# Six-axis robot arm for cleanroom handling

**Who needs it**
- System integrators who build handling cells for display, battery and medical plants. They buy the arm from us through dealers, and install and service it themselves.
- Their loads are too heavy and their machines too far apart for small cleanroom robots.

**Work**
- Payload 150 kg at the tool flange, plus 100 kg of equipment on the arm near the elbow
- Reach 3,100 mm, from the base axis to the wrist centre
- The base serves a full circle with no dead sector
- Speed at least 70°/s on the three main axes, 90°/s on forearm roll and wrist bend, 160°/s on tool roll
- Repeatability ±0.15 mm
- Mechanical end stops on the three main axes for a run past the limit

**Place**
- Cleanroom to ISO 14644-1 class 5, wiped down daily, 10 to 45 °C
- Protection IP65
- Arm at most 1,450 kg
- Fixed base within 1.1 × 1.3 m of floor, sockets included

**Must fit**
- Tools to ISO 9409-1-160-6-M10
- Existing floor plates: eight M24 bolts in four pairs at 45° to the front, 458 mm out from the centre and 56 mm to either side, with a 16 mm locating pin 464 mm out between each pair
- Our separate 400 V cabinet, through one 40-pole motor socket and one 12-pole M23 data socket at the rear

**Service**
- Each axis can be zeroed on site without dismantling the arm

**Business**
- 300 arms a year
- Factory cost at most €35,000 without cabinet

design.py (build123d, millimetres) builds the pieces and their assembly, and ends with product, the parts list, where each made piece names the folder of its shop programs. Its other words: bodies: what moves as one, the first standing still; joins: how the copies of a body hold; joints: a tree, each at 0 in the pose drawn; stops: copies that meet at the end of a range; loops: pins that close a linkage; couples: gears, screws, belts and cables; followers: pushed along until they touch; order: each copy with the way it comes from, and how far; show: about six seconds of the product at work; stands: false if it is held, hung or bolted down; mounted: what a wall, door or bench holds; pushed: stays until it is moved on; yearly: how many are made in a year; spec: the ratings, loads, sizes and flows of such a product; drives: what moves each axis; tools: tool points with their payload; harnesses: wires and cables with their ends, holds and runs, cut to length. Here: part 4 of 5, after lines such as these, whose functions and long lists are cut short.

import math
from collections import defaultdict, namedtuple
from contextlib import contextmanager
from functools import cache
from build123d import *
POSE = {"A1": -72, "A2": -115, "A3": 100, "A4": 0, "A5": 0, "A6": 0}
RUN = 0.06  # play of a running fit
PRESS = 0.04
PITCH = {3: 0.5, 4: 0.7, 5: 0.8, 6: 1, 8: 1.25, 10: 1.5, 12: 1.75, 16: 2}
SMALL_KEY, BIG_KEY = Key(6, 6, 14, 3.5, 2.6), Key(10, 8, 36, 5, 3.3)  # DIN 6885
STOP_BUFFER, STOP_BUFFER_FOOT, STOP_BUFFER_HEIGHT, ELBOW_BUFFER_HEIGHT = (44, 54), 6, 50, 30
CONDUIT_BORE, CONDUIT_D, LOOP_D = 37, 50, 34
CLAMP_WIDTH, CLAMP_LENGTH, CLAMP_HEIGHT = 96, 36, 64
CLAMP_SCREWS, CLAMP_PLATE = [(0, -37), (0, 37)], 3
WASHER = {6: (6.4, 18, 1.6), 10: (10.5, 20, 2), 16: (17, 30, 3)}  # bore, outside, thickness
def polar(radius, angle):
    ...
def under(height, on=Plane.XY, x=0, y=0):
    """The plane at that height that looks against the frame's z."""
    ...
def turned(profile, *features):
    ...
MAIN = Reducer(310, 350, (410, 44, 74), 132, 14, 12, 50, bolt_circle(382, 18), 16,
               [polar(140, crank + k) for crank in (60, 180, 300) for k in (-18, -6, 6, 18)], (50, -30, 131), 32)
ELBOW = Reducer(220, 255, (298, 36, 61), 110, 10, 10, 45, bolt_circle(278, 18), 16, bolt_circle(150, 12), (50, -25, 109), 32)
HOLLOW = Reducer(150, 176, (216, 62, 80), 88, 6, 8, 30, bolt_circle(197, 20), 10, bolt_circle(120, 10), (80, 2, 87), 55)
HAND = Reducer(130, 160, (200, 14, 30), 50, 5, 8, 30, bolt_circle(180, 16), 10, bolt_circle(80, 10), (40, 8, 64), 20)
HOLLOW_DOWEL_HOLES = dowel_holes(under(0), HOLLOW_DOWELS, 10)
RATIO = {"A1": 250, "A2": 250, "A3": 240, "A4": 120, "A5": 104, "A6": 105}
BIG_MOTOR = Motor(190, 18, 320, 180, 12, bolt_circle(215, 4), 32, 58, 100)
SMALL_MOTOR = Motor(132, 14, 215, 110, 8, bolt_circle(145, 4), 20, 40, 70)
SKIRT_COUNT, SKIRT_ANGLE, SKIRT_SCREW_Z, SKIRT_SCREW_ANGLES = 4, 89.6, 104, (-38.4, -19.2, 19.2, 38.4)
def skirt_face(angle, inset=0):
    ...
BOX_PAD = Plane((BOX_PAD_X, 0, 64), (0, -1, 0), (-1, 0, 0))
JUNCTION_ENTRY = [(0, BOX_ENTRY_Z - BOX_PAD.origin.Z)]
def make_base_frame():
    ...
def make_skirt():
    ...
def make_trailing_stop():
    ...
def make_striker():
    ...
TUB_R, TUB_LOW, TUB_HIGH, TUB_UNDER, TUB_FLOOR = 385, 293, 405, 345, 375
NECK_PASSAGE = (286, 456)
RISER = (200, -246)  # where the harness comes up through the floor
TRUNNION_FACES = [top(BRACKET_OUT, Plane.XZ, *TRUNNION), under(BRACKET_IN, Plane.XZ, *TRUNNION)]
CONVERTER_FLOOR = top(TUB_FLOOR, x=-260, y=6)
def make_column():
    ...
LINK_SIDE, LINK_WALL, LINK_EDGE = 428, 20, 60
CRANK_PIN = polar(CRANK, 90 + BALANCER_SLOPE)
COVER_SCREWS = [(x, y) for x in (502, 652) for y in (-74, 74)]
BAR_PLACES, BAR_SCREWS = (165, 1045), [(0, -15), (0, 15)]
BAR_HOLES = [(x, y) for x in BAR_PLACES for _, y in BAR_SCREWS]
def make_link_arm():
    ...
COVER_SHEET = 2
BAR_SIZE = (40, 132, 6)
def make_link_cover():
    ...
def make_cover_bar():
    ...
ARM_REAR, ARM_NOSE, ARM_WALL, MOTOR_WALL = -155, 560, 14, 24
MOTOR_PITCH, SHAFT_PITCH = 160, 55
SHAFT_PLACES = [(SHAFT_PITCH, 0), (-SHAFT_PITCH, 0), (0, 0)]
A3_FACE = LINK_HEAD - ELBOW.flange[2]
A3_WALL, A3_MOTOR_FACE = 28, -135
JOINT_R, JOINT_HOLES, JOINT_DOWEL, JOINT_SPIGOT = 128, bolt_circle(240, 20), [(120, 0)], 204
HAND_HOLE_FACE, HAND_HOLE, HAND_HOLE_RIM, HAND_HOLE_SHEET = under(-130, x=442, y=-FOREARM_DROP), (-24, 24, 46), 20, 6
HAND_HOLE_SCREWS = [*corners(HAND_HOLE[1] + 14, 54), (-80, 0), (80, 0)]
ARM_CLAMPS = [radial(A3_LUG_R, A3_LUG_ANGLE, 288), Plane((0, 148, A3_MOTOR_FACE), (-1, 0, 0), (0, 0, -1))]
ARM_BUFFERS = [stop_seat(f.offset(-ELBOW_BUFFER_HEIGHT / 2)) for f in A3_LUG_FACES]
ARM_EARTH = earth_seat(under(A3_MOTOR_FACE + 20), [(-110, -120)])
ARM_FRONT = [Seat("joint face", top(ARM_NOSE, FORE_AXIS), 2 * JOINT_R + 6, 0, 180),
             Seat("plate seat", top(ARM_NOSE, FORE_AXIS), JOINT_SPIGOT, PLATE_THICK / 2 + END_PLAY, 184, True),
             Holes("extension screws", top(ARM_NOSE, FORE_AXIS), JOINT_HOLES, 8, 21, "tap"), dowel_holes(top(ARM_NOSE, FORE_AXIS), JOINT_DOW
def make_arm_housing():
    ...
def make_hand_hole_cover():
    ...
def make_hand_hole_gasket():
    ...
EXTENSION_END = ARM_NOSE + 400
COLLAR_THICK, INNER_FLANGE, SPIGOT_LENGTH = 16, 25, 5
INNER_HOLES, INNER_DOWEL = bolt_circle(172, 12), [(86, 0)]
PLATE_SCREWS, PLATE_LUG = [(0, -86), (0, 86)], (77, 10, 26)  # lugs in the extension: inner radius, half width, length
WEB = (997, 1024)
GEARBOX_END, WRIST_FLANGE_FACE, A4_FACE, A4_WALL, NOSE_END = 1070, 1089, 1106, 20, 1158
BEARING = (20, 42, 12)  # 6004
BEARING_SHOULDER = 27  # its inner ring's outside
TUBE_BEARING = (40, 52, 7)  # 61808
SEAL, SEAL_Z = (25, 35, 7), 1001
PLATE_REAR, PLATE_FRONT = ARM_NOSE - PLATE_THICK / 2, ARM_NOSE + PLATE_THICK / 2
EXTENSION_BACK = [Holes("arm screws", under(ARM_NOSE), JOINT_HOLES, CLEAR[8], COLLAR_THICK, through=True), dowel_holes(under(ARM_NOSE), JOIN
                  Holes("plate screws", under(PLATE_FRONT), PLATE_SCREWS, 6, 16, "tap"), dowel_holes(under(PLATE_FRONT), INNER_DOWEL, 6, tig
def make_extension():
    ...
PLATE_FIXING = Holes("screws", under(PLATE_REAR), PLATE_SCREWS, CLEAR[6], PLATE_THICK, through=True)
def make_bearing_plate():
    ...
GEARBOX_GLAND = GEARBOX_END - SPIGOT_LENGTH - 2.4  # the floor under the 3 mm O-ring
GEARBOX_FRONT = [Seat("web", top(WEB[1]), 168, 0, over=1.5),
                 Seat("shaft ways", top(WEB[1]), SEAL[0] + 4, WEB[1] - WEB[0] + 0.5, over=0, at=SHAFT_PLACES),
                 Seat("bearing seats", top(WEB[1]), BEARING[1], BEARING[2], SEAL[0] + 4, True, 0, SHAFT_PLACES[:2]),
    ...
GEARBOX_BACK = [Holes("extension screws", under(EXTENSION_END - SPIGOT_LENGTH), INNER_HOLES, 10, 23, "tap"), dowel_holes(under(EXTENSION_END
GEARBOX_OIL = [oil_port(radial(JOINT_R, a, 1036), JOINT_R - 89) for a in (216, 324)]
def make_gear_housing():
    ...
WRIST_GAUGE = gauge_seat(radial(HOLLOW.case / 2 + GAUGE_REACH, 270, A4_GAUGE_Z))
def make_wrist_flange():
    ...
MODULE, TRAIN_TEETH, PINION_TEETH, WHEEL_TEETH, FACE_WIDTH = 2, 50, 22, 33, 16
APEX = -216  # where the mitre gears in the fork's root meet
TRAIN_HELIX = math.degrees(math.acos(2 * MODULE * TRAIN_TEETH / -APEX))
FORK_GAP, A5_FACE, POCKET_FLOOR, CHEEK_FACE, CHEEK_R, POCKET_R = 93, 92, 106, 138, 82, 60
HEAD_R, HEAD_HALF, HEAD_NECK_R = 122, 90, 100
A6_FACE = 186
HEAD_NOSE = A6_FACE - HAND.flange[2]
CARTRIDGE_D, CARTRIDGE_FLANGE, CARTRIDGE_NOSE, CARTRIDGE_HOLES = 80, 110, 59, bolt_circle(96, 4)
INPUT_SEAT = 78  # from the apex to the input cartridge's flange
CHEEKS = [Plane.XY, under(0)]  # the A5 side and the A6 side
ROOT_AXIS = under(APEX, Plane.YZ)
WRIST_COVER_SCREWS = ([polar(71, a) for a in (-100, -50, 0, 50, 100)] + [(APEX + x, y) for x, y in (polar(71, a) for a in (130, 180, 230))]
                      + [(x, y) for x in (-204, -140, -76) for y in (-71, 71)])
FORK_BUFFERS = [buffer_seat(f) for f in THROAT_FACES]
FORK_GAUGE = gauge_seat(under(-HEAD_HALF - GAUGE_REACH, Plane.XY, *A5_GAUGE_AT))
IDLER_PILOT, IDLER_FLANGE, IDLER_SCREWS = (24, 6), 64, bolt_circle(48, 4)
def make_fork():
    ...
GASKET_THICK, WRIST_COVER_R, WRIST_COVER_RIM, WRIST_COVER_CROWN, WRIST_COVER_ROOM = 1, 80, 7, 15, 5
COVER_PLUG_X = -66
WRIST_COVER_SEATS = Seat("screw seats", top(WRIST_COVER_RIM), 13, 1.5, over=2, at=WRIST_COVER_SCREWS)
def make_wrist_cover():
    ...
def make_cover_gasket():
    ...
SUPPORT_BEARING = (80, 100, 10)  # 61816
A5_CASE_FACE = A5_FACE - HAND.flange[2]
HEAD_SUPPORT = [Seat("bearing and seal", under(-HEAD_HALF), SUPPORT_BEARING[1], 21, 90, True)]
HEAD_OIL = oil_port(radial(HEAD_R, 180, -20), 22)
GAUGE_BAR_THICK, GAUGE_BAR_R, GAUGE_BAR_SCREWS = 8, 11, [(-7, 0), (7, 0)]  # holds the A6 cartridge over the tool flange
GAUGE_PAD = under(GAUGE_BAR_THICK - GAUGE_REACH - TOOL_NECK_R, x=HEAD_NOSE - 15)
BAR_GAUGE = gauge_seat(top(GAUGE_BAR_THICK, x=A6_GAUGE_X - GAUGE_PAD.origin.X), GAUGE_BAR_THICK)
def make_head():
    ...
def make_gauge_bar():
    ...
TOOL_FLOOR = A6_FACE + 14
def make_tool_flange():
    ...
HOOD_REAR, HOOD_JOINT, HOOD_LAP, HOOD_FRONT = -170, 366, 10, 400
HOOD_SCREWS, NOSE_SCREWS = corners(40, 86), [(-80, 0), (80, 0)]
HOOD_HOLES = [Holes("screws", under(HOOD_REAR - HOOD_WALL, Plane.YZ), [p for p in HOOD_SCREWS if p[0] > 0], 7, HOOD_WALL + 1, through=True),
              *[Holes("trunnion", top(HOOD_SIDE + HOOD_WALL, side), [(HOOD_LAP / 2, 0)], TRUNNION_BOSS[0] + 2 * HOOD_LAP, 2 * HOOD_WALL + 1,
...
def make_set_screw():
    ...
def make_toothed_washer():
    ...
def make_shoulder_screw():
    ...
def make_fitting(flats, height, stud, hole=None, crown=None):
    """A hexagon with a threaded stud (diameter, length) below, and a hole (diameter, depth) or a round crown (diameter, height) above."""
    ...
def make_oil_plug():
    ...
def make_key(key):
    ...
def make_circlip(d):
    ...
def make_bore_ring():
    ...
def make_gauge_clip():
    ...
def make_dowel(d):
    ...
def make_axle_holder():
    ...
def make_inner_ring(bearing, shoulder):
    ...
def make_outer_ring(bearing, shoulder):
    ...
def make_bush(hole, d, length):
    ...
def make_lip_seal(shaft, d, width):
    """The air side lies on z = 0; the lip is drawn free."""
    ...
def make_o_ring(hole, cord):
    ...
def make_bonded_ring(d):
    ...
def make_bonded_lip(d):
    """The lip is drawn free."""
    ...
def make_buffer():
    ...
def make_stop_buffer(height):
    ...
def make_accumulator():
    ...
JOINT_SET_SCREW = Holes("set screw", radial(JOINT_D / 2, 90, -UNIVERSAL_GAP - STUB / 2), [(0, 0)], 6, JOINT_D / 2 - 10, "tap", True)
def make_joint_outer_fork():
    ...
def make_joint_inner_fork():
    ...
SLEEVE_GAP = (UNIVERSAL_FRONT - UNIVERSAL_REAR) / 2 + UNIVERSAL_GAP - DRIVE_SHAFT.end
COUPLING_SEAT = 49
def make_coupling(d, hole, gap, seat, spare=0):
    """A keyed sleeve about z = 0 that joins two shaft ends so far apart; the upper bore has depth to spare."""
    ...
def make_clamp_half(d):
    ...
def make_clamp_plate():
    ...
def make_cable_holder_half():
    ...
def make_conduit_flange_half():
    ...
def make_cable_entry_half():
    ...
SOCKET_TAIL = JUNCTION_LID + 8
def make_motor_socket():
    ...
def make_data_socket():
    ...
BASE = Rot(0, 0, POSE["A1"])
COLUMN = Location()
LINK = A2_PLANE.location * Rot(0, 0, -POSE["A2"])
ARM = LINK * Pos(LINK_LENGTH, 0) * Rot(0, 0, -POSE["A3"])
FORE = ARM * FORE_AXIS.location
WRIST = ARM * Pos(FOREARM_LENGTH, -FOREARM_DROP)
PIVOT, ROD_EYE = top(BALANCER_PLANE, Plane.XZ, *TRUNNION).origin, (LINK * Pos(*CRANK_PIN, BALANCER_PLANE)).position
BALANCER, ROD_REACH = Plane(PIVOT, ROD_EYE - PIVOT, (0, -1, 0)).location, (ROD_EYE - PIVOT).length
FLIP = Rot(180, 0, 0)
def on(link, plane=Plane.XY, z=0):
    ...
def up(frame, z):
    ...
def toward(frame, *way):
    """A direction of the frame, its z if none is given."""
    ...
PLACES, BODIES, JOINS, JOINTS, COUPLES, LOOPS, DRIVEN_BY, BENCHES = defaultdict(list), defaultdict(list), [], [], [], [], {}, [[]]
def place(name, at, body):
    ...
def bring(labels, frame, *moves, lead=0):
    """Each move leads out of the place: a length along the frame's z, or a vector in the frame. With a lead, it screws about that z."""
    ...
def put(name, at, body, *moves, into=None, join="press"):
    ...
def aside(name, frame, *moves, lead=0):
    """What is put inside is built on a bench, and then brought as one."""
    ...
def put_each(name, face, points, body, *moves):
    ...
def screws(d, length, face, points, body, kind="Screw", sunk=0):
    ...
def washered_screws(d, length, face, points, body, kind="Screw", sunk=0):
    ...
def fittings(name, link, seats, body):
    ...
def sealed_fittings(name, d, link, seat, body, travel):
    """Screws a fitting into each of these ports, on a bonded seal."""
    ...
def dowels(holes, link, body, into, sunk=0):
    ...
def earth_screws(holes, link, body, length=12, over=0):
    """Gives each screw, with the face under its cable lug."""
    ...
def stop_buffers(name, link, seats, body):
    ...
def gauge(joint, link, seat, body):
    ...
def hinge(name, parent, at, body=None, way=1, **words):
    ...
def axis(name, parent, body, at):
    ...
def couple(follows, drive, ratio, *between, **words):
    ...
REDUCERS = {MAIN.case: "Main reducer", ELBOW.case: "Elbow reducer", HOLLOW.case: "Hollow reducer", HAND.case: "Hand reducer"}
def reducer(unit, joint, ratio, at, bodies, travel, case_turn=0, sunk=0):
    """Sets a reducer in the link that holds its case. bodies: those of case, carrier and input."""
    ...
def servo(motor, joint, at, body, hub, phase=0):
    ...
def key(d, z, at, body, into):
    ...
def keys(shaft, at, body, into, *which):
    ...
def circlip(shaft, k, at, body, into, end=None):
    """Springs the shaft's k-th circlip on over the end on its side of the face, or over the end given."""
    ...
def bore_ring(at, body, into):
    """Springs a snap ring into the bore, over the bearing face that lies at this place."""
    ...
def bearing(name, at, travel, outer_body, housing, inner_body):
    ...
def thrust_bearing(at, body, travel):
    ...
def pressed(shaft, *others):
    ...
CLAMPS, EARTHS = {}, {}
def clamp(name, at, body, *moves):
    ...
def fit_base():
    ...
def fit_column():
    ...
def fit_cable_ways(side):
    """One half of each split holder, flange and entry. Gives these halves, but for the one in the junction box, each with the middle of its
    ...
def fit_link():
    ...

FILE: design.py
def fit_balancer():
    tube, eye_at = on(BALANCER, CYLINDER), BALANCER * Pos(ROD_REACH, 0)
    rod_at = up(tube, piston_face := ROD_REACH - EYE_LENGTH - ROD_LENGTH)
    with aside("counterbalancer", BALANCER, (-110, 0, 0), (0, 220, 0), (-500, 0, 0)):
        head = put("Cylinder head", tube, "cylinder")
        put("Rod bush", up(tube, GLAND_FRONT - ROD_BUSH[2]), "cylinder", 30, into=head)
        put("Rod seal", up(tube, SEAL_GROOVE[2]) * FLIP, "cylinder", 50, into=head)
        with aside("piston and rod", tube, -240):
            rod = put("Piston rod", rod_at, "rod")
            put("Piston O-ring", up(rod_at, -ROD_NECK[1] / 2), "rod", -40, into=rod)
            piston = put("Piston", up(rod_at, -PISTON_LENGTH), "rod", -40)
            put("Piston seal", up(rod_at, PISTON_GROOVE[1] - PISTON_LENGTH), "rod", -30, into=piston)
        with aside("barrel", tube, -300):
            barrel = put("Barrel", tube, "cylinder")
            put("Barrel O-ring", up(tube, sum(BARREL_GROOVE[1:]) / 2), "cylinder", 14, into=barrel)
        put_each("Tie rod", up(tube, GLAND_REAR + TIE_ROD_SEAT), TIE_RODS, "cylinder", -30)
        yoke = put("Yoke", tube, "cylinder", -90)
        put_each("Nut", up(tube, -BLOCK[1] / 2) * FLIP, TIE_RODS, "cylinder", 20)
        fittings("Breather", tube, [YOKE_BREATHER], "cylinder")
        sealed_fittings("Accumulator", 22, tube, ACCUMULATOR_FACES, "cylinder", 20)
        for name, seat in zip(("Pressure gauge", "Filling valve", "Burst disc"), FITTING_FACES):
            sealed_fittings(name, 12, tube, seat, "cylinder", 16)
        put_each("Cover standoff", on(tube, YOKE_STANDOFFS.face), HOOD_SCREWS, "cylinder", 14)
        put_each("Nose standoff", on(tube, GLAND_STANDOFFS.face), NOSE_SCREWS, "cylinder", 14)
        put("Balancer nose", BALANCER, "cylinder", (200, 0, 0))
        washered_screws(6, 12, on(BALANCER, NOSE_HOLES[0].face), NOSE_SCREWS, "cylinder", "Button screw")
        eye = put("Rod eye", eye_at, "rod", (40, 0, 0))
        for side in CHEEKS:
            bearing("Pivot bearing", on(eye_at, side), 40, "rod", eye, "link")
            bearing("Pivot bearing", on(BALANCER, side, YOKE_HALF - PIVOT_BEARING[2]), 40, "cylinder", yoke, "column")
    for side in CHEEKS:
        put("Trunnion spacer", on(BALANCER, side, YOKE_HALF + 0.1), "column", (-80, 0, 0))
    for face in TRUNNION_FACES:
        put("Trunnion pin", on(COLUMN, face), "column", 70)
        screws(6, 12, on(COLUMN, face, PIN_HEAD), PIN_HOLE.at, "column", "Button screw")
    put("Rod pin", pin := LINK * Pos(*CRANK_PIN, LINK_SIDE), "link", 220)
    screws(6, 12, up(pin, PIN_HEAD), PIN_HOLE.at, "link", "Button screw")
    for at, way in ((BALANCER, [(0, 200, 0)]), (BALANCER * FLIP, [(0, 32, 0), (-600, 0, 0)])):
        put("Balancer cover", at, "cylinder", (-HOOD_LAP - 2, 0, 0), *way)
        washered_screws(6, 12, on(at, HOOD_HOLES[0].face), HOOD_HOLES[0].at, "cylinder", "Button screw")
    hinge("cylinder", "column", BALANCER)
    JOINTS.append({"name": "rod", "type": "slide", "on": "cylinder", "moves": "rod", "at": up(tube, GLAND_FRONT).position, "axis": toward(tube),
                   "range": [BARREL_ENDS[0] + PISTON_LENGTH - piston_face, BARREL_ENDS[1] - piston_face]})
    LOOPS.append({"between": ["rod", "link"], "at": ROD_EYE, "axis": toward(LINK)})


def fit_arm(elbow_hub):
    with aside("arm", ARM, -300):
        housing = put("Arm housing", ARM, "arm")
        stop_buffers("Elbow buffer", ARM, ARM_BUFFERS, "arm")
        EARTHS["arm"] = earth_screws(ARM_EARTH, ARM, "arm")
        dowels(ARM_FRONT[-1], ARM, "arm", housing)
    washered_screws(16, 55, on(ARM, under(A3_FACE - A3_WALL)), ELBOW.carrier_holes, "arm", sunk=240)
    with aside("elbow shaft", ARM, -300):
        shaft = put("Elbow shaft", ARM, "A3 rotor", into=elbow_hub)
        keys(ELBOW_SHAFT, ARM, "A3 rotor", shaft, 0, 1)
        coupling = put("Elbow coupling", up(ARM, ELBOW_SHAFT.start - 0.5), "A3 rotor", -60, into=shaft)
    servo(BIG_MOTOR, "A3", on(ARM, under(A3_MOTOR_FACE)) * Rot(0, 0, 90), "arm", coupling, -90)
    hinge("A3 rotor", "arm", up(ARM, A3_FACE), way=-1)
    for name, seat in zip(("lug", "arm side"), ARM_CLAMPS):
        clamp(name, on(ARM, seat), "arm", 30)


def cartridge(at, housing, body, name, shaft, mitre_body=None):
    """A cross shaft in its cartridge, with its mitre gear; at is the apex. Gives cartridge, shaft and gear."""
    kind, mitre, hand = {"Short cross shaft": ("Large mitre gear", LARGE_MITRE, LEFT_HAND), "Long cross shaft": ("Left-hand mitre gear", SMALL_MITRE, LEFT_HAND),
                         "Head shaft": ("Right-hand mitre gear", SMALL_MITRE, RIGHT_HAND)}[name]
    with aside(body, at, 160, lead=hand * math.tau * (cone_distance(mitre) - MITRE_FACE / 2) / math.tan(math.radians(SPIRAL_ANGLE))):
        sleeve = put("Bearing cartridge", at, housing)
        front = bearing("Bearing", up(at, CARTRIDGE_NOSE), -20, housing, sleeve, body)
        pressed(bar := put(name, at, body, 110), front, bearing("Bearing", up(at, CARTRIDGE_BACK - BEARING[2]), 55, housing, sleeve, body))
        if shaft is not SHORT_CROSS_SHAFT:
            put("Mitre spacer", at, body, -45)
        keys(shaft, at, body, bar, 0)
        gear = put(kind, at, mitre_body or body, -30, into=None if mitre_body else bar)
        circlip(shaft, 0, at, body, bar)
        if shaft is HEAD_SHAFT:
            circlip(shaft, 1, at, body, bar)
        keys(shaft, at, body, bar, 1)
    screws(5, 12, up(at, CARTRIDGE_BACK), CARTRIDGE_HOLES, housing, sunk=45)
    hinge(body, housing, up(at, POCKET_FLOOR))
    return sleeve, bar, gear


def gear_train(joint, side, root, tip):
    """Three helical gears along a cheek, and their cover. root and tip: body, copy and sizes of the shafts at its ends."""
    cheek, idler_body = on(WRIST, side), f"{joint} idler"
    middle = cheek * Pos(APEX / 2, 0)
    pin = put("Idler pin", middle, "fork", 50)
    screws(5, 12, up(middle, CARTRIDGE_BACK), IDLER_SCREWS, "fork", sunk=30)
    gears = []
    for (body, bar, shaft), at in ((root, cheek * Pos(APEX, 0)), (tip, cheek)):
        gears.append(put("Train gear", up(at, CARTRIDGE_BACK), body, 35, into=bar))
        circlip(shaft, -1, at, body, bar)
    with aside(idler_body, middle, 30, lead=math.pi * APEX / 2 / math.tan(math.radians(TRAIN_HELIX))):
        idler = put("Idler gear", up(middle, TRAIN_TOP) * FLIP * Rot(0, 0, 90), idler_body)
        pressed(pin, bearing("Idler bearing", up(middle, IDLER_SEAT), 25, idler_body, idler, "fork"))
        bore_ring(up(middle, TRAIN_TOP), idler_body, idler)
    circlip(IDLER_PIN, 0, middle, "fork", pin)
    hinge(idler_body, "fork", up(middle, IDLER_SEAT + IDLER_BEARING[2] / 2))
    couple(idler_body, tip[0], -1, idler, gears[1])
    couple(root[0], idler_body, -1, gears[0], idler)
    put("Cover gasket", up(cheek, CHEEK_FACE), "fork", 10)
    put("Wrist cover", cover := up(cheek, CHEEK_FACE + GASKET_THICK), "fork", 10)
    screws(6, 16, up(cover, WRIST_COVER_RIM - WRIST_COVER_SEATS.depth), WRIST_COVER_SCREWS, "fork", "White button screw")
    put("White oil plug", cover * Pos(COVER_PLUG_X, 0, WRIST_COVER_CROWN), "fork", 16)


def fit_fork(fork):
    """The nested shafts and both cross shafts in the fork's root."""
    root = on(WRIST, ROOT_AXIS)
    with aside("nested shafts", root, 110):
        sleeve = put("Input cartridge", root, "fork")
        # A sleeve backs the rear bearing's inner ring while the tube goes in; the front bearing follows, pressed on both its rings.
        rear = bearing("Tube bearing", up(root, INPUT_BACK - TUBE_BEARING[2]), 15, "fork", sleeve, "A5 tube")
        pressed(tube := put("Tube shaft", FORE, "A5 tube", -60), rear, bearing("Tube bearing", up(root, CARTRIDGE_NOSE), -30, "fork", sleeve, "A5 tube"))
        for floor in THRUST_FLOORS:
            put("Needle bearing", on(FORE, floor, -NEEDLE_SEAT), "A5 tube", 20, into=tube)
        circlip(TUBE_SHAFT, 1, FORE, "A5 tube", tube)
        keys(TUBE_SHAFT, FORE, "A5 tube", tube, 1)
        outer = put("Tube mitre gear", root, "A5 tube", -30, into=tube)
        circlip(TUBE_SHAFT, 2, FORE, "A5 tube", tube)
        with aside("centre shaft", FORE, -260):
            centre = put("Centre shaft", FORE, "A6 centre shaft")
            thrust_bearing(up(FORE, CENTRE_SHAFT.body[1]), "A6 centre shaft", 260)
        thrust_bearing(up(FORE, ROOT - MITRE_BACK - THRUST_SEAT - THRUST_WASHER[2]), "A6 centre shaft", 30)
        keys(CENTRE_SHAFT, FORE, "A6 centre shaft", centre, 1)
        inner = put("Right-hand mitre gear", root, "A6 centre shaft", -30, into=centre)
        circlip(CENTRE_SHAFT, 1, FORE, "A6 centre shaft", centre)
    screws(5, 12, up(root, INPUT_BACK), CARTRIDGE_HOLES, "fork", sunk=20)
    ends = []
    for joint, side, name, shaft, body, gear in (("A5", CHEEKS[0], "Short cross shaft", SHORT_CROSS_SHAFT, "A5 tube", outer), ("A6", CHEEKS[1], "Long cross shaft", LONG_CROSS_SHAFT, "A6 centre shaft", inner)):
        _, bar, mate = cartridge(on(WRIST, side) * Pos(APEX, 0), "fork", f"{joint} cross shaft", name, shaft)
        hinge(body, "fork", up(root, INPUT_SEAT))
        couple(body, f"{joint} cross shaft", -1, gear, mate)
        ends.append((f"{joint} cross shaft", bar, shaft))
    return tube, centre, ends


def fit_head(fork, cross_shafts):
    nose, trunnion = on(WRIST, Plane.YZ), on(WRIST, CHEEKS[1])
    with aside("head", nose, 240):
        head = put("Head", WRIST, "head")
        fittings("Oil plug", WRIST, [HEAD_OIL], "head")
        support = bearing("Support bearing", up(trunnion, HEAD_HALF - HEAD_SUPPORT[0].depth), 30, "head", head, "fork")
        put("Support seal", up(trunnion, HEAD_HALF) * FLIP, "head", -16, into=head)
        _, bar, mitre = cartridge(nose, "head", "A6 input", "Head shaft", HEAD_SHAFT)
        pressed(bar, reducer(HAND, "A6", -RATIO["A6"], up(nose, A6_FACE) * FLIP, ("head", "flange", "A6 input"), 60))
        put("Tool flange", nose, "flange", 20)
        screws(10, 30, up(nose, TOOL_FLOOR), HAND.carrier_holes, "flange", sunk=30)
        tilt_hub = reducer(HAND, "A5", RATIO["A5"], up(WRIST, A5_FACE) * FLIP, ("head", "fork", "A5 input"), 80, sunk=12)
    put("Gauge bar", holder := on(WRIST, GAUGE_PAD), "head", 20)
    screws(6, 20, up(holder, GAUGE_BAR_THICK), GAUGE_BAR_SCREWS, "head")
    gauge("A6", holder, BAR_GAUGE, "head")
    gauge("A5", WRIST, FORK_GAUGE, "fork")
    with aside("tilt shaft", WRIST, 90):
        sleeve = put("Centring sleeve", WRIST, "fork", into=fork)
        race = bearing("Bearing", up(WRIST, CARTRIDGE_BACK - BEARING[2]), 20, "fork", sleeve, "A5 input")
        bore_ring(up(WRIST, CARTRIDGE_BACK), "fork", sleeve)
        pressed(tilt := put("Tilt shaft", WRIST, "A5 input", -60), race)
        keys(TILT_SHAFT, WRIST, "A5 input", tilt, 0, 1)
    pressed(tilt, tilt_hub)
    hinge("A5 input", "fork", up(WRIST, POCKET_FLOOR))
    washered_screws(10, 30, up(WRIST, POCKET_FLOOR), HAND.carrier_holes, "fork", sunk=32)
    sleeve, bar, mate = cartridge(trunnion, "fork", "A6 trunnion shaft", "Long cross shaft", LONG_CROSS_SHAFT, "A6 trunnion gear")
    pressed(sleeve, support)
    hinge("A6 trunnion gear", "head", up(trunnion, LONG_CROSS_SHAFT.keys[0]))
    couple("A6 trunnion gear", "A6 input", -1, mate, mitre)
    LOOPS.append({"between": ["A6 trunnion shaft", "A6 trunnion gear"], "at": on(trunnion, key_bed(20, LONG_CROSS_SHAFT.keys[0]), 5).position, "axis": toward(trunnion)})
    gear_train("A5", CHEEKS[0], cross_shafts[0], ("A5 input", tilt, TILT_SHAFT))
    gear_train("A6", CHEEKS[1], cross_shafts[1], ("A6 trunnion shaft", bar, LONG_CROSS_SHAFT))


# A4 runs above the centre line and A5 below it: their side, and how far their keys are turned for the teeth to mesh and the set screws to face the hand hole.
SIDE_DRIVES = {"A4": (1, -1.5 * 360 / PINION_TEETH), "A5": (-1, 360 / PINION_TEETH)}


def pinion_frame(joint):
    side, phase = SIDE_DRIVES[joint]
    return FORE * Pos(side * SHAFT_PITCH, 0) * Rot(0, 0, phase)


def collar_screws(z, kind):
    for k in range(0, len(JOINT_HOLES), 5):
        screws(8, 35, up(FORE, z), JOINT_HOLES[k:k + 5], "arm", kind)


def fit_forearm():
    axis("A4", "arm", "fork", up(FORE, A4_FACE + HOLLOW.length / 2))
    axis("A5", "fork", "head", up(WRIST, A5_CASE_FACE))
    axis("A6", "head", "flange", on(WRIST, Plane.YZ, HEAD_NOSE))
    with aside("forearm", FORE, 80):
        fork = put("Fork", WRIST, "fork")
        fittings("Buffer", WRIST, FORK_BUFFERS, "fork")
        tube, centre, cross_shafts = fit_fork(fork)
        fit_head(fork, cross_shafts)
        hub = reducer(HOLLOW, "A4", RATIO["A4"], up(FORE, A4_FACE), ("fork", "arm", "A4 wheel"), 730)
        with aside("wrist flange", FORE, -690):
            flange = put("Wrist flange", FORE, "arm")
            dowels(HOLLOW_DOWEL_HOLES, up(FORE, A4_FACE) * FLIP, "arm", flange)
        washered_screws(10, 40, on(FORE, under(A4_FACE - A4_WALL)), HOLLOW.carrier_holes, "arm", sunk=22)
        sleeve_at = up(FORE, WEB[1] + PINION.start + SLEEVE_WHEEL.length) * FLIP
        with aside("sleeve wheel", FORE, -690):
            wheels = {"A4": put("Sleeve wheel", sleeve_at, "A4 wheel", into=hub)}
            key(HOLLOW.shaft, SLEEVE_KEY_Z, sleeve_at, "A4 wheel", wheels["A4"])
        put("Sleeve washer", up(FORE, WEB[1] + PINION.start - SLEEVE_WASHER[2] - 0.1), "A5 tube", -570)
        circlip(TUBE_SHAFT, 0, FORE, "A5 tube", tube, BEFORE)
        keys(TUBE_SHAFT, FORE, "A5 tube", tube, 0)
        wheels["A5"] = put("Tube wheel", up(FORE, WEB[1]), "A5 wheel", -570)
        LOOPS.append({"between": ["A5 wheel", "A5 tube"], "at": on(FORE, key_bed(TUBE_SHAFT.d, TUBE_SHAFT.keys[0]), 5).position, "axis": toward(FORE)})
        shafts = {"A6": (FORE, "A6 centre shaft", centre, CENTRE_SHAFT)}
        with aside("gear housing", FORE, -610):
            housing = put("Gear housing", FORE, "arm")
            fittings("White oil plug", FORE, GEARBOX_OIL, "arm")
            put("Gearbox O-ring", up(FORE, (GEARBOX_GLAND + GEARBOX_END - SPIGOT_LENGTH) / 2), "arm", 20)
            for p in SHAFT_PLACES:
                put("Shaft seal", FORE * Pos(*p, SEAL_Z), "arm", 80, into=housing)
            for holes in (GEARBOX_FRONT[-1], GEARBOX_BACK[-1]):
                dowels(holes, FORE, "arm", housing)
            pressed(tube, bearing("Tube bearing", up(FORE, WEB[1] - TUBE_BEARING[2]), 60, "arm", housing, "A5 tube"))
            for joint in SIDE_DRIVES:
                at, body = pinion_frame(joint), f"{joint} pinion"
                with aside(body, at, 590):
                    pressed(bar := put("Pinion shaft", at, body), bearing("Bearing", up(at, WEB[1] - BEARING[2]), 60, "arm", housing, body))
                    keys(PINION_SHAFT, at, body, bar, 1)
                    seat, travel = (up(at, WEB[1]), 50) if joint == "A4" else (up(at, WEB[1] + PINION_LENGTH) * FLIP, -50)
                    pinion = put("Pinion", seat, body, travel, into=bar)
                    circlip(PINION_SHAFT, 1, at, body, bar)
                hinge(f"{joint} wheel", "arm", up(FORE, A4_FACE + 20 if joint == "A4" else TUBE_SHAFT.keys[0]))
                hinge(body, "arm", up(at, WEB[1] - BEARING[2] / 2))
                couple(body, f"{joint} wheel", -WHEEL_TEETH / PINION_TEETH, pinion, wheels[joint])
                shafts[joint] = at, body, bar, PINION_SHAFT
        collar_screws(WRIST_FLANGE_FACE, "Screw")
        gauge("A4", FORE, WRIST_GAUGE, "arm")
        extension = put("Extension", FORE, "arm", -490)
        screws(10, 40, on(FORE, under(EXTENSION_END - INNER_FLANGE)), INNER_HOLES, "arm", sunk=380)
        dowels(EXTENSION_BACK[-1], FORE, "arm", extension)
        plate = put("Bearing plate", FORE, "arm", -90)
        screws(6, 30, on(FORE, PLATE_FIXING.face), PLATE_SCREWS, "arm")
        for at, body, bar, shaft in shafts.values():
            pressed(bar, bearing("Bearing", up(at, PLATE_REAR), -50, "arm", plate, body))
            circlip(shaft, 0, at, body, bar)
            keys(shaft, at, body, bar, 0)
    collar_screws(ARM_NOSE + COLLAR_THICK, "White screw")


def fit_wrist_drives():
    middle = (UNIVERSAL_REAR + UNIVERSAL_FRONT) / 2
    for joint, (side, phase) in SIDE_DRIVES.items():
        body, spin = f"{joint} shaft", Rot(0, 0, phase)
        at = FORE * Pos(side * (MOTOR_PITCH + SHAFT_PITCH) / 2, 0, middle) * Rot(0, -side * UNIVERSAL_TILT, 0) * spin
        motor_at = FORE * Pos(side * MOTOR_PITCH, 0)
        back, out = polar(720, UNIVERSAL_TILT)
        with aside(body, FORE, -STUB - 2, (side * out, 0, -back)):
            bar = put("Drive shaft", at, body)
            keys(DRIVE_SHAFT, at, body, bar, 0, 1)
            ends = []
            for inner_at, outer_at, outer_body in ((at, up(motor_at * spin, UNIVERSAL_REAR), f"{joint} rotor"), (at * FLIP, up(pinion_frame(joint), UNIVERSAL_FRONT) * FLIP, f"{joint} pinion")):
                ends.append([place("Joint inner fork", up(inner_at, -UNIVERSAL_SPAN / 2), body), place("Joint outer fork", outer_at, outer_body)])
                bring(ends[-1], inner_at, -30)
                pressed(bar, ends[-1][0])
        put("Set screw", on(outer_at, JOINT_SET_SCREW.face, -1), outer_body, 160)
        servo(SMALL_MOTOR, joint, up(motor_at, ARM_REAR) * FLIP, "arm", ends[0][1], -phase)
        hinge(body, "arm", up(at, -UNIVERSAL_SPAN / 2))  # it has no bearing in the arm, but hangs between its two universal joints
        hinge(f"{joint} rotor", "arm", up(motor_at, ARM_REAR))
        couple(body, f"{joint} pinion", 1, *ends[1])
        couple(f"{joint} rotor", body, 1, *ends[0][::-1])
    with aside("A6 shaft", FORE, -720):
        bar = put("Drive shaft", up(FORE, middle), "A6 rotor")
        keys(DRIVE_SHAFT, up(FORE, middle), "A6 rotor", bar, 0, 1)
        sleeves = [put("Shaft coupling", up(up(FORE, middle) * end, DRIVE_SHAFT.end + SLEEVE_GAP / 2), "A6 rotor", 30, into=bar) for end in (FLIP, Location())]
    servo(SMALL_MOTOR, "A6", up(FORE, ARM_REAR) * FLIP, "arm", sleeves[0])
    hinge("A6 rotor", "arm", up(FORE, ARM_REAR))
    LOOPS.append({"between": ["A6 rotor", "A6 centre shaft"], "at": on(FORE, key_bed(CENTRE_SHAFT.d, CENTRE_SHAFT.keys[0]), 5).position, "axis": toward(FORE)})


def fit_covers():
    """What goes on after the harness. Gives each piece that closes round it, with the middle of its bore."""
    closed = fit_cable_ways(1)
    for name, (at, body) in CLAMPS.items():
        closed[name] = put("Conduit clamp half", up(at, CLAMP_HEIGHT) * FLIP, body, -110 if body == "link" else -30), up(at, CLAMP_HEIGHT / 2) * Rot(0, 90, 0)
        put("Clamp plate", up(at, CLAMP_HEIGHT), body, 80 if body == "link" else 30)
        screws(8, 75 if name == "driver" else 80, up(at, CLAMP_HEIGHT + CLAMP_PLATE), CLAMP_SCREWS, body)
    lid = on(COLUMN, CONVERTER_FLOOR, CONVERTER_BOX.height + GASKET_THICK)
    put("Converter gasket", up(lid, -GASKET_THICK), "column", 20)
    put("Converter lid", lid, "column", 20)
    screws(5, 16, up(lid, CONVERTER_LID), lid_screws(CONVERTER_BOX), "column", "Stainless button screw")
    put("Junction gasket", up(SOCKET_PANEL, -JUNCTION_LID - GASKET_THICK), "base", 20)
    with aside("junction lid", SOCKET_PANEL, 50):
        put("Junction lid", up(SOCKET_PANEL, -JUNCTION_LID), "base")
        for name, p, points, d in (("Motor socket", MOTOR_SOCKET_AT, MOTOR_SOCKET_SCREWS, 4), ("Data socket", DATA_SOCKET_AT, DATA_SOCKET_SCREWS, 3)):
            put(name, SOCKET_PANEL * Pos(*p), "base", 20)
            screws(d, 10, SOCKET_PANEL * Pos(*p, d), points, "base")
        EARTHS["lid"] = earth_screws(LID_EARTH, up(SOCKET_PANEL, -JUNCTION_LID), "base")
    screws(5, 16, SOCKET_PANEL, lid_screws(JUNCTION_BOX), "base", "Stainless button screw")
    put("Link cover", up(LINK, LINK_SIDE), "link", 20)
    screws(8, 20, up(LINK, LINK_SIDE + COVER_SHEET), COVER_SCREWS, "link", "Button screw")
    put_each("Cover bar", up(LINK, LINK_SIDE + COVER_SHEET), [(x, 0) for x in BAR_PLACES], "link", 20)
    screws(8, 20, up(LINK, LINK_SIDE + COVER_SHEET + BAR_SIZE[2]), BAR_HOLES, "link", "White button screw")
    put("Hand hole gasket", on(ARM, HAND_HOLE_FACE), "arm", 20)
    put("Hand hole cover", on(ARM, HAND_HOLE_FACE, GASKET_THICK), "arm", 20)
    screws(6, 16, on(ARM, HAND_HOLE_FACE, GASKET_THICK + HAND_HOLE_SHEET), HAND_HOLE_SCREWS, "arm", "White button screw")
    for k in range(SKIRT_COUNT):
        over_box = [(40, 0, 0), (0, 0, 36)] if k == SKIRT_COUNT / 2 else []
        put("Skirt", at := BASE * Rot(0, 0, 360 * k / SKIRT_COUNT), "base", *over_box, (300, 0, 0))
        for angle in SKIRT_SCREW_ANGLES:
            screws(5, 12, on(at, skirt_face(angle)), [(0, 0)], "base", "Stainless button screw")
    return closed


SOCKET_PANEL = on(BASE, BOX_PAD, JUNCTION_BOX.height + 2 * GASKET_THICK + JUNCTION_LID)
BOX_ENTRY = on(BASE, BOX_PAD, GASKET_THICK + BOX_FLOOR) * Pos(*JUNCTION_ENTRY[0]) * Rot(0, 0, 90)
STOPS = fit_base()
fit_column()
fit_cable_ways(-1)
ELBOW_HUB = fit_link()
fit_balancer()
fit_arm(ELBOW_HUB)
fit_forearm()
fit_wrist_drives()
GRIPS = fit_covers()

# ---------------------------------------------------------------- Harness
# Rails, all from the cabinet (three-phase 400 V, 13.5 kVA), which holds the six drives and the two-channel stop circuit that cuts them:
#   U, V, W 1 to 3: drives A1 to A3, 400 V, 16 A rated and 42 A for seconds, through the motor socket and 4 mm2 cores
#   U, V, W 4 to 6: drives A4 to A6, 400 V, 6 A rated and 13 A for seconds, through the motor socket and 1.5 mm2 cores
#   BRAKE 1 to 6: the cabinet's brake outputs, 24 V, 1.2 A or 0.7 A, in each motor's power cable
#   +24V: the cabinet's control supply, 0.5 A, through the data socket to the converter board, which makes 12 V and 3.3 V
#   PE: from the motor socket's leading earth contacts by 4 mm2 bonds to base, junction lid, column, link arm and arm; each motor has its own core besides
# Each resolver and winding sensor has one screened cable of four twisted pairs to the converter board, which reports through the data socket on RS-485.
POWER_CORES = (("U", "1", "brown"), ("V", "2", "black"), ("W", "6", "grey"), ("PE", "PE", "green-yellow"), ("BRAKE", "4", "red"), ("BRAKE_RETURN", "5", "blue"))  # M23 size 1, 5 + PE
RESOLVER_CORES = (("EXCITE{}", "white"), ("SIN{}", "green"), ("COS{}", "grey"), ("TEMP{}", "blue"), ("SCREEN", "clear"),
                  ("GND", "brown"), ("SIN_RETURN{}", "yellow"), ("COS_RETURN{}", "pink"), ("GND", "red"))
DATA_CORES = (("+24V", "red"), ("GND", "blue"), ("BUS_A", "white"), ("BUS_B", "brown"), ("SCREEN", "clear"))
TAIL_LENGTHS = {"XM": (425, 595, 525, 270, 530, 340), "XP": (480, 670, 530, 290, 560, 380)}
CONDUIT, EARTH_WIRE = f"conduit {CONDUIT_BORE}", "4 mm2 flex green-yellow"


def spot(frame, *p):
    return (frame * Pos(*p)).position


def plug(copy, kind, mouth, **words):
    return {"on": copy, "by": kind, "at": mouth.position, "out": toward(mouth), "row": toward(mouth, 1, 0, 0), **words}


def lug(link, k, *way):
    screw, seat = EARTHS[link][k]
    return {"on": screw, "by": "ring M6", "at": seat.position, "out": toward(seat, *way, 0), "row": toward(seat)}

def robot_harness():
    ends = {"X30": plug("Motor socket-1", "heavy-duty 40", SOCKET_PANEL * Pos(*MOTOR_SOCKET_AT, -SOCKET_TAIL) * FLIP, amps=16),
            "X31": plug("Data socket-1", "M23 12", SOCKET_PANEL * Pos(*DATA_SOCKET_AT, -SOCKET_TAIL) * FLIP),
            "J7": {"board": "Converter board-1", "ref": "J7"},
            "PE1": lug("base", 0, 0, 1), "PE2": lug("column", 0, 1, 0), "PE3": lug("column", 1, 1, 0),
            "PE4": lug("link", 0, -1, 0), "PE5": lug("link", 1, -1, 0), "PE6": lug("arm", 0, 1, 0)}
    bonds = [("X30.PE", "PE1.1"), ("X30.PE", "PE2.1"), ("PE3.1", "PE4.1"), ("PE5.1", "PE6.1")]
    cables = [{"kind": "5x0.25 screened robot cable", "from": "X31", "to": "J7",
               "cores": [[net, str(pin), str(pin), colour, 0.5 if pin < 3 else 0.05] for pin, (net, colour) in enumerate(DATA_CORES, 1)]}]
    for k, joint in enumerate(POSE, 1):
        (housing, _), (power, resolver) = DRIVEN_BY[joint]
        size, d, phase, brake = (4, 12, 16, 1.2) if k <= 3 else (1.5, 9.5, 6, 0.7)
        ends |= {f"XM{k}": plug(housing, "M23 6", power, keyed=f"insert coding {k}"), f"XP{k}": plug(housing, "M17 9", resolver, keyed=f"insert coding {k}"),
                 f"J{k}": {"board": "Converter board-1", "ref": f"J{k}", "keyed": "numbered sleeve"}}
        cores = [[net if net == "PE" else f"{net}{k}", str(6 * k - 6 + n), pin, *((f"{colour} 0.75 mm2", brake) if "BRAKE" in net else (colour, phase * (net != "PE")))]
                 for n, (net, pin, colour) in enumerate(POWER_CORES, 1)]
        cables += [{"kind": f"4x{size}+2x0.75 screened robot cable 600 V", "d": d, "from": "X30", "to": f"XM{k}", "cores": cores},
                   {"kind": "9x0.14 screened robot cable", "from": f"J{k}", "to": f"XP{k}",
                    "cores": [[net.format(k), str(pin), str(pin), colour, 0.03] for pin, (net, colour) in enumerate(RESOLVER_CORES, 1)]}]
    holds = {name: {"by": copy, "at": at.position, "along": toward(at), "after": copy} for name, (copy, at) in GRIPS.items()}
    holds["branch"] = {"at": (RISER[0] + 2, RISER[1], TUB_FLOOR + 24), "along": (0.2, 0, 1)}
    under_deck = [spot(BASE, *p) for p in ((-410, -10, 45), (-340, -80, 46), (-262, -150, 52), (-170, -182, 80), (-70, -198, 120))]
    # The loop lies in grease on the deck, between the fillets of hub and rim; its bend rolls 250 degrees while A1 turns 370.
    rolling_loop = [spot(BASE, *polar(r, a), 120) for r, a in ((186, -55), (176, -20), (176, 20), (176, 60), (176, 100), (176, 129), (209, 149), (290, 150), (352, 141), (375, 120), (372, 88))]
    in_conduit = [["driver", 405, (*polar(340, -38), 160), (*polar(314, -51), 270), "riser", 18, "branch"],
                  ["branch", 825, (215, -280, 500), spot(LINK, -70, 60, 400), spot(LINK, 120, 0, 340), "link"],
                  ["branch", 735, (235, -190, 455), (NECK_PASSAGE[0], -40, NECK_PASSAGE[1]), (NECK_PASSAGE[0], 110, NECK_PASSAGE[1]), (210, 255, 425), "column"],
                  ["link", 1265, spot(LINK, 880, 0, 334), spot(LINK, 1100, 0, 390), spot(LINK, 1250, -10, 490), spot(ARM, 200, 80, 460), "lug"],
                  ["lug", 650, spot(ARM, 308, 104, 130), spot(ARM, 280, 128, -10), spot(ARM, 180, 142, -135), "arm side"]]
    # The sleeve from X30 is cut back to the outside of the junction box, whose entry seals on the bare cables; it's drawn right through.
    in_sleeve = [["base", 1420, *rolling_loop, "driver"],
                 ["X30", 660, spot(BOX_ENTRY, 0, 4, 0), *under_deck, "base"],
                 ["column", 435, (-170, 270, 407), "gland"]]
    tails = [["X30", 135, "PE1"], ["column", 210, "PE2"], ["column", 190, "PE3"], ["arm side", 125, "PE6"],
             *[["link", 170, spot(LINK, 320, y, 300), end] for y, end in ((-28, "PE4"), (28, "PE5"))],
             ["X31", 660, spot(BOX_ENTRY, 0, -19, 0), *[p + Vector(-20, 0, 0) for p in under_deck], "base"],
             *[["gland", 135 + 5 * abs(k - 4), f"J{k}"] for k in range(1, 8)]]
    for name, apart in (("XM", 0), ("XP", 30)):
        ways = [[(-50 - apart, 300, 500), (-apart, 290, 610)], [(-70 - apart, 330, 560), (60, 345, 740)], [spot(ARM, -200, 110, -230), spot(ARM, -270, 50 - apart, -340)],
                [], [spot(ARM, -130, 40, -190), spot(ARM, -140, -140, -150)], [spot(ARM, -125, 50, -150)]]
        tails += [["column" if k < 3 else "arm side", length, *way, f"{name}{k}"] for k, (length, way) in enumerate(zip(TAIL_LENGTHS[name], ways), 1)]
    return {"name": "Robot harness", "after": DRIVEN_BY["A6"][0][0], "ends": ends, "holds": holds, "cables": cables,
            "wires": [["PE", *bond, EARTH_WIRE] for bond in bonds],
            "runs": [{"via": run, "cover": CONDUIT} for run in in_conduit] + [{"via": run, "cover": "sleeve"} for run in in_sleeve] + tails}


def lid_bond():
    return {"name": "Lid bond", "after": DRIVEN_BY["A6"][0][0], "ends": {"box": lug("base", 1, 0, 1), "lid": lug("lid", 0, -1, 0)},
            "wires": [["PE", "box.1", "lid.1", EARTH_WIRE]], "runs": [["box", 200, "lid"]]}


def copies(name, piece):
    return [at * piece for at in PLACES[name]]


if __name__ == "__main__":
    assembly = Compound(children=[
        *copies("Base frame", make_base_frame()),  # Base frame
        *copies("Skirt", make_skirt()),  # Skirt
        *copies("Trailing stop", make_trailing_stop()),  # Trailing stop
        *copies("Striker", make_striker()),  # Striker
        *copies("Notch pin", make_notch_pin()),  # Notch pin
        *copies("Junction box", make_junction_box()),  # Junction box
        *copies("Seat gasket", make_seat_gasket()),  # Seat gasket
        *copies("Junction gasket", make_junction_gasket()),  # Junction gasket
        *copies("Junction lid", make_junction_lid()),  # Junction lid
        *copies("Column", make_column()),  # Column
        *copies("Cable driver", make_cable_driver()),  # Cable driver
        *copies("Converter box", make_converter_box()),  # Converter box
        *copies("Converter gasket", make_converter_gasket()),  # Converter gasket
        *copies("Converter lid", make_converter_lid()),  # Converter lid
        *copies("Converter board", make_converter_board()),  # Converter board
        *copies("Link arm", make_link_arm()),  # Link arm
        *copies("Link cover", make_link_cover()),  # Link cover
        *copies("Cover bar", make_cover_bar()),  # Cover bar
        *copies("Yoke", make_yoke()),  # Yoke
        *copies("Cylinder head", make_cylinder_head()),  # Cylinder head
        *copies("Barrel", make_barrel()),  # Barrel
        *copies("Piston", make_piston()),  # Piston
        *copies("Piston rod", make_piston_rod()),  # Piston rod
        *copies("Rod eye", make_rod_eye()),  # Rod eye
        *copies("Trunnion pin", make_trunnion_pin()),  # Trunnion pin
        *copies("Rod pin", make_rod_pin()),  # Rod pin
        *copies("Trunnion spacer", make_trunnion_spacer()),  # Trunnion spacer
        *copies("Balancer cover", make_balancer_cover()),  # Balancer cover
        *copies("Balancer nose", make_balancer_nose()),  # Balancer nose
        *copies("Arm housing", make_arm_housing()),  # Arm housing
        *copies("Hand hole gasket", make_hand_hole_gasket()),  # Hand hole gasket
        *copies("Hand hole cover", make_hand_hole_cover()),  # Hand hole cover
        *copies("Extension", make_extension()),  # Extension
        *copies("Bearing plate", make_bearing_plate()),  # Bearing plate
        *copies("Gear housing", make_gear_housing()),  # Gear housing
        *copies("Wrist flange", make_wrist_flange()),  # Wrist flange
        *copies("Fork", make_fork()),  # Fork
        *copies("Cover gasket", make_cover_gasket()),  # Cover gasket
        *copies("Wrist cover", make_wrist_cover()),  # Wrist cover
        *copies("Head", make_head()),  # Head
        *copies("Tool flange", make_tool_flange()),  # Tool flange
        *copies("Gauge cartridge", make_gauge_cartridge()),  # Gauge cartridge
        *copies("Gauge pin", make_gauge_pin()),  # Gauge pin
        *copies("Gauge spring", make_gauge_spring()),  # Gauge spring
        *copies("Gauge bar", make_gauge_bar()),  # Gauge bar
        *copies("Elbow shaft", make_elbow_shaft()),  # Elbow shaft
        *copies("Drive shaft", make_drive_shaft()),  # Drive shaft
        *copies("Pinion shaft", make_pinion_shaft()),  # Pinion shaft
        *copies("Centre shaft", make_centre_shaft()),  # Centre shaft
        *copies("Tube shaft", make_tube_shaft()),  # Tube shaft
        *copies("Long cross shaft", make_long_cross_shaft()),  # Long cross shaft
        *copies("Short cross shaft", make_short_cross_shaft()),  # Short cross shaft
        *copies("Head shaft", make_head_shaft()),  # Head shaft
        *copies("Tilt shaft", make_tilt_shaft()),  # Tilt shaft
        *copies("Idler pin", make_idler_pin()),  # Idler pin
        *copies("Mitre spacer", make_mitre_spacer()),  # Mitre spacer
        *copies("Bearing cartridge", make_bearing_cartridge()),  # Bearing cartridge
        *copies("Input cartridge", make_input_cartridge()),  # Input cartridge
        *copies("Centring sleeve", make_centring_sleeve()),  # Centring sleeve
        *copies("Pinion", make_pinion()),  # Pinion
        *copies("Tube wheel", make_tube_wheel()),  # Tube wheel
        *copies("Sleeve wheel", make_sleeve_wheel()),  # Sleeve wheel
        *copies("Train gear", make_train_gear()),  # Train gear
        *copies("Idler gear", make_idler_gear()),  # Idler gear
        *copies("Right-hand mitre gear", make_mitre(SMALL_MITRE, RIGHT_HAND)),  # Right-hand mitre gear
        *copies("Left-hand mitre gear", make_mitre(SMALL_MITRE, LEFT_HAND)),  # Left-hand mitre gear
        *copies("Large mitre gear", make_mitre(LARGE_MITRE, LEFT_HAND)),  # Large mitre gear
        *copies("Tube mitre gear", make_mitre(TUBE_MITRE, RIGHT_HAND)),  # Tube mitre gear
        *copies("Main reducer case", make_reducer_case(MAIN)),  # Main reducer case
        *copies("Main reducer carrier", make_reducer_carrier(MAIN)),  # Main reducer carrier
        *copies("Main reducer input", make_reducer_input(MAIN)),  # Main reducer input
        *copies("Main reducer bearing", make_reducer_bearing(MAIN)),  # Main reducer bearing
        *copies("Main reducer seal", make_reducer_seal(MAIN)),  # Main reducer seal
        *copies("Main reducer O-ring", make_reducer_o_ring(MAIN)),  # Main reducer O-ring
        *copies("Elbow reducer case", make_reducer_case(ELBOW)),  # Elbow reducer case
        *copies("Elbow reducer carrier", make_reducer_carrier(ELBOW)),  # Elbow reducer carrier
        *copies("Elbow reducer input", make_reducer_input(ELBOW)),  # Elbow reducer input
        *copies("Elbow reducer bearing", make_reducer_bearing(ELBOW)),  # Elbow reducer bearing
        *copies("Elbow reducer seal", make_reducer_seal(ELBOW)),  # Elbow reducer seal
        *copies("Elbow reducer O-ring", make_reducer_o_ring(ELBOW)),  # Elbow reducer O-ring
        *copies("Hollow reducer case", make_reducer_case(HOLLOW)),  # Hollow reducer case
        *copies("Hollow reducer carrier", make_reducer_carrier(HOLLOW)),  # Hollow reducer carrier
        *copies("Hollow reducer input", make_reducer_input(HOLLOW)),  # Hollow reducer input
        *copies("Hollow reducer bearing", make_reducer_bearing(HOLLOW)),  # Hollow reducer bearing
        *copies("Hollow reducer seal", make_reducer_seal(HOLLOW)),  # Hollow reducer seal
        *copies("Hollow reducer O-ring", make_reducer_o_ring(HOLLOW)),  # Hollow reducer O-ring
        *copies("Hand reducer case", make_reducer_case(HAND)),  # Hand reducer case
        *copies("Hand reducer carrier", make_reducer_carrier(HAND)),  # Hand reducer carrier
        *copies("Hand reducer input", make_reducer_input(HAND)),  # Hand reducer input
        *copies("Hand reducer bearing", make_reducer_bearing(HAND)),  # Hand reducer bearing
        *copies("Hand reducer seal", make_reducer_seal(HAND)),  # Hand reducer seal
        *copies("Hand reducer O-ring", make_reducer_o_ring(HAND)),  # Hand reducer O-ring
        *copies("Main motor housing", make_motor_housing(BIG_MOTOR)),  # Main motor housing
        *copies("Main motor rotor", make_motor_rotor(BIG_MOTOR)),  # Main motor rotor
        *copies("Main motor bearing", make_motor_bearing(BIG_MOTOR)),  # Main motor bearing
        *copies("Main motor stator", make_motor_part(BIG_MOTOR, "stator")),  # Main motor stator
        *copies("Main motor brake", make_motor_part(BIG_MOTOR, "brake")),  # Main motor brake
        *copies("Main motor resolver", make_motor_part(BIG_MOTOR, "resolver")),  # Main motor resolver
        *copies("Wrist motor housing", make_motor_housing(SMALL_MOTOR)),  # Wrist motor housing
        *copies("Wrist motor rotor", make_motor_rotor(SMALL_MOTOR)),  # Wrist motor rotor
        *copies("Wrist motor bearing", make_motor_bearing(SMALL_MOTOR)),  # Wrist motor bearing
        *copies("Wrist motor stator", make_motor_part(SMALL_MOTOR, "stator")),  # Wrist motor stator
        *copies("Wrist motor brake", make_motor_part(SMALL_MOTOR, "brake")),  # Wrist motor brake
        *copies("Wrist motor resolver", make_motor_part(SMALL_MOTOR, "resolver")),  # Wrist motor resolver
        *copies("Bearing inner ring", make_inner_ring(BEARING, BEARING_SHOULDER)),  # Bearing inner ring
        *copies("Bearing outer ring", make_outer_ring(BEARING, BEARING_SHOULDER)),  # Bearing outer ring
        *copies("Idler bearing inner ring", make_inner_ring(IDLER_BEARING, BEARING_SHOULDER)),  # Idler bearing inner ring
        *copies("Idler bearing outer ring", make_outer_ring(IDLER_BEARING, BEARING_SHOULDER)),  # Idler bearing outer ring
        *copies("Tube bearing inner ring", make_inner_ring(TUBE_BEARING, 45.8)),  # Tube bearing inner ring
        *copies("Tube bearing outer ring", make_outer_ring(TUBE_BEARING, 45.8)),  # Tube bearing outer ring
        *copies("Support bearing inner ring", make_inner_ring(SUPPORT_BEARING, 89)),  # Support bearing inner ring
        *copies("Support bearing outer ring", make_outer_ring(SUPPORT_BEARING, 89)),  # Support bearing outer ring
        *copies("Needle bearing", make_bush(20 + RUN, NEEDLE_D + PRESS, NEEDLE_WIDTH)),  # Needle bearing
        *copies("Thrust washer", make_bush(*THRUST_WASHER)),  # Thrust washer
        *copies("Thrust cage", make_bush(*THRUST_CAGE)),  # Thrust cage
        *copies("Sleeve washer", make_bush(*SLEEVE_WASHER)),  # Sleeve washer
        *copies("Shaft seal", make_lip_seal(*SEAL)),  # Shaft seal
        *copies("Support seal", make_lip_seal(*SUPPORT_BEARING)),  # Support seal
        *copies("Joint outer fork", make_joint_outer_fork()),  # Joint outer fork
        *copies("Joint inner fork", make_joint_inner_fork()),  # Joint inner fork
        *copies("Set screw", make_set_screw()),  # Set screw
        *copies("Elbow coupling", make_coupling(56, BIG_MOTOR.shaft, 1, COUPLING_SEAT)),  # Elbow coupling
        *copies("Shaft coupling", make_coupling(32, 20, SLEEVE_GAP, STUB, HUB_FLOAT)),  # Shaft coupling
        *copies("Key 6x14", make_key(SMALL_KEY)),  # Key 6x14
        *copies("Key 10x36", make_key(BIG_KEY)),  # Key 10x36
        *copies("Circlip 20", make_circlip(20)),  # Circlip 20
        *copies("Circlip 40", make_circlip(40)),  # Circlip 40
        *copies("Bore ring 42", make_bore_ring()),  # Bore ring 42
        *copies("Gauge clip", make_gauge_clip()),  # Gauge clip
        *copies("Dowel 6", make_dowel(6)),  # Dowel 6
        *copies("Dowel 10", make_dowel(10)),  # Dowel 10
        *copies("Axle holder", make_axle_holder()),  # Axle holder
        *copies("Rod bush", make_bush(*ROD_BUSH)),  # Rod bush
        *copies("Pivot bearing inner ring", make_inner_ring(PIVOT_BEARING, PIVOT_SHOULDER)),  # Pivot bearing inner ring
        *copies("Pivot bearing outer ring", make_outer_ring(PIVOT_BEARING, PIVOT_SHOULDER)),  # Pivot bearing outer ring
        *copies("Rod seal", make_lip_seal(*ROD_SEAL)),  # Rod seal
        *copies("Piston seal", make_bush(PISTON_GROOVE[0], PISTON_SEAL_D, PISTON_GROOVE[2] - PISTON_GROOVE[1])),  # Piston seal
        *copies("Barrel O-ring", make_o_ring(BARREL_GROOVE[0], 3)),  # Barrel O-ring
        *copies("Accumulator", make_accumulator()),  # Accumulator
        *copies("Pressure gauge", make_fitting(17, 8, (12, 9), crown=(40, 22))),  # Pressure gauge
        *copies("Filling valve", make_fitting(17, 8, (12, 9), crown=(16, 22))),  # Filling valve
        *copies("Burst disc", make_fitting(17, 14, (12, 9), (6, 8))),  # Burst disc
        *copies("Bonded seal M12 ring", make_bonded_ring(12)),  # Bonded seal M12 ring
        *copies("Bonded seal M12 lip", make_bonded_lip(12)),  # Bonded seal M12 lip
        *copies("Bonded seal M22 ring", make_bonded_ring(22)),  # Bonded seal M22 ring
        *copies("Bonded seal M22 lip", make_bonded_lip(22)),  # Bonded seal M22 lip
        *copies("Breather", make_fitting(14, 5, (10, 10), crown=(12, 8))),  # Breather
        *copies("Tie rod", turned([*shank(12, TIE_ROD_LENGTH), (0, 0)])),  # Tie rod
        *copies("Nut", make_fitting(18, 10.8, None, (12, 10.8))),  # Nut
        *copies("Cover standoff", make_fitting(13, COVER_STANDOFF, (6, 10), (6, 12))),  # Cover standoff
        *copies("Nose standoff", make_fitting(13, NOSE_STANDOFF, (6, 10), (6, 12))),  # Nose standoff
        *copies("Board standoff", make_fitting(5.5, STANDOFF, (3, 6), (3, 6))),  # Board standoff
        *copies("Cable entry half", make_cable_entry_half()),  # Cable entry half
        *copies("Conduit flange half", make_conduit_flange_half()),  # Conduit flange half
        *copies("Harness entry half", make_conduit_flange_half()),  # Harness entry half
        *copies("Conduit clamp half", make_clamp_half(CONDUIT_D)),  # Conduit clamp half
        *copies("Motor socket", make_motor_socket()),  # Motor socket
        *copies("Data socket", make_data_socket()),  # Data socket
        *copies("Buffer", make_buffer()),  # Buffer
        *copies("Stop buffer", make_stop_buffer(STOP_BUFFER_HEIGHT)),  # Stop buffer
        *copies("Elbow buffer", make_stop_buffer(ELBOW_BUFFER_HEIGHT)),  # Elbow buffer
        *copies("Oil plug", make_oil_plug()),  # Oil plug
        *copies("White oil plug", make_oil_plug()),  # White oil plug
        *copies("Cable holder half", make_cable_holder_half()),  # Cable holder half
        *copies("Shoulder screw", make_shoulder_screw()),  # Shoulder screw
        *copies("Piston O-ring", make_o_ring(ROD_NECK[0], 3)),  # Piston O-ring
        *copies("Gearbox O-ring", make_o_ring(JOINT_SPIGOT - 6, 3)),  # Gearbox O-ring
        *copies("Clamp plate", make_clamp_plate()),  # Clamp plate
        *copies("Toothed washer", make_toothed_washer()),  # Toothed washer
        *copies("Washer M6", make_bush(*WASHER[6])),  # Washer M6
        *copies("Washer M10", make_bush(*WASHER[10])),  # Washer M10
        *copies("Washer M16", make_bush(*WASHER[16])),  # Washer M16
        *copies("Button screw M6x12", make_button_screw(6, 12)),  # Button screw M6x12
        *copies("Button screw M8x20", make_button_screw(8, 20)),  # Button screw M8x20
        *copies("Screw M3x6", make_screw(3, 6)),  # Screw M3x6
        *copies("Screw M3x10", make_screw(3, 10)),  # Screw M3x10
        *copies("Screw M4x10", make_screw(4, 10)),  # Screw M4x10
        *copies("Screw M5x12", make_screw(5, 12)),  # Screw M5x12
        *copies("Screw M5x25", make_screw(5, 25)),  # Screw M5x25
        *copies("Screw M6x12", make_screw(6, 12)),  # Screw M6x12
        *copies("Screw M6x16", make_screw(6, 16)),  # Screw M6x16
        *copies("Screw M6x20", make_screw(6, 20)),  # Screw M6x20
        *copies("Screw M6x30", make_screw(6, 30)),  # Screw M6x30
        *copies("Screw M8x16", make_screw(8, 16)),  # Screw M8x16
        *copies("Screw M8x20", make_screw(8, 20)),  # Screw M8x20
        *copies("Screw M8x25", make_screw(8, 25)),  # Screw M8x25
        *copies("Screw M8x30", make_screw(8, 30)),  # Screw M8x30
        *copies("Screw M8x35", make_screw(8, 35)),  # Screw M8x35
        *copies("Screw M8x75", make_screw(8, 75)),  # Screw M8x75
        *copies("Screw M8x80", make_screw(8, 80)),  # Screw M8x80
        *copies("Screw M10x30", make_screw(10, 30)),  # Screw M10x30
        *copies("Screw M10x40", make_screw(10, 40)),  # Screw M10x40
        *copies("Screw M10x45", make_screw(10, 45)),  # Screw M10x45
        *copies("Screw M12x40", make_screw(12, 40)),  # Screw M12x40
        *copies("Screw M12x50", make_screw(12, 50)),  # Screw M12x50
        *copies("Screw M16x55", make_screw(16, 55)),  # Screw M16x55
        *copies("Screw M16x60", make_screw(16, 60)),  # Screw M16x60
        *copies("Stainless button screw M5x12", make_button_screw(5, 12)),  # Stainless button screw M5x12
        *copies("Stainless button screw M5x16", make_button_screw(5, 16)),  # Stainless button screw M5x16
        *copies("White button screw M6x16", make_button_screw(6, 16)),  # White button screw M6x16
        *copies("White button screw M8x20", make_button_screw(8, 20)),  # White button screw M8x20
        *copies("White screw M8x35", make_screw(8, 35)),  # White screw M8x35
    ])

# ---------------------------------------------------------------- Parts list
# The foundry heat-treats A356 to T6 before it is machined; that step isn't listed
IRON, ALLOY, BAR_ALLOY, SHEET_ALLOY = "ductile iron", "aluminium A356", "aluminium 6061-T6", "aluminium 5052-H32"
C45, CRMO, STAINLESS, MILD = "steel C45", "alloy steel 42CrMo4", "stainless steel 304", "mild steel S235"
WEAR_STEEL, ACETAL, NBR = "wear steel 450 HB", "acetal (POM)", "rubber NBR"
WHITE_PAINT, BLACKENED, BRIGHT = "white paint", "blackened steel", "bright steel"
RUBBER = {"material": "rubber", "finish": "black rubber"}
SCREW_KINDS = {"Screw": ("ISO4762", BLACKENED), "White screw": ("ISO4762", WHITE_PAINT), "Button screw": ("ISO7380", BLACKENED),
               "White button screw": ("ISO7380", WHITE_PAINT), "Stainless button screw": ("ISO7380", "stainless steel")}


def made(name, material, finish, **words):
    return {name: {"folder": name.lower().replace(" ", "_"), "material": material, "finish": finish, **words}}


def bought(name, grams, material="steel", finish=BRIGHT, **words):
    return {"bought": name, "grams": grams, "material": material, "finish": finish, **words}


def thread(male, d, pitch, start, end):
    return {"male": male, "d": d, "pitch": pitch, "from": start, "to": end}


def stud(d, length, pitch=None):
    return thread(True, d, pitch or PITCH[d], (0, 0, 0), (0, 0, -length))


def tapped(*patterns):
    return [thread(False, h.d, h.pitch or PITCH[h.d], *[h.face.from_local_coords((*p, z)) for z in (0, -h.depth)]) for h in patterns for p in h.at]


def reducer_entries(unit, rating, case, carrier, shaft, race, seal, o_ring):
    name, sold_as = REDUCERS[unit.case], f"cycloidal reducer {rating}"
    return {f"{name} case": bought(sold_as, case, finish=WHITE_PAINT), f"{name} carrier": bought(sold_as, carrier, threads=tapped(*carrier_threads(unit))),
            f"{name} input": bought(sold_as, shaft), f"{name} bearing": bought(sold_as, race),
            f"{name} seal": bought(sold_as, seal, **RUBBER), f"{name} O-ring": bought(sold_as, o_ring, **RUBBER)}


def motor_entries(name, rating, housing, stator, rotor, brake, resolver, race):
    sold_as = f"AC servomotor 400 V {rating}, with 24 V brake and resolver"
    return {f"{name} housing": bought(sold_as, housing, "aluminium", "black paint"), f"{name} stator": bought(sold_as, stator, finish="copper"),
            f"{name} rotor": bought(sold_as, rotor), f"{name} brake": bought(sold_as, brake, finish=BLACKENED),
            f"{name} resolver": bought(sold_as, resolver), f"{name} bearing": bought(sold_as, race)}


def mitre_entry(mitre, hand, grams):
    return bought(f"spiral mitre gear, module {mitre.module}, {MITRE_TEETH} teeth, {hand} hand, case-hardened, ground and lapped with its mate, DIN 3965 grade 6, keyed bore {mitre.bore}", grams)


def standoff_entry(length, grams):
    return bought(f"hexagon standoff M6 x {length} with stud", grams, finish="zinc steel", threads=[stud(6, 10), thread(False, 6, 1, (0, 0, length), (0, 0, length - 12))])
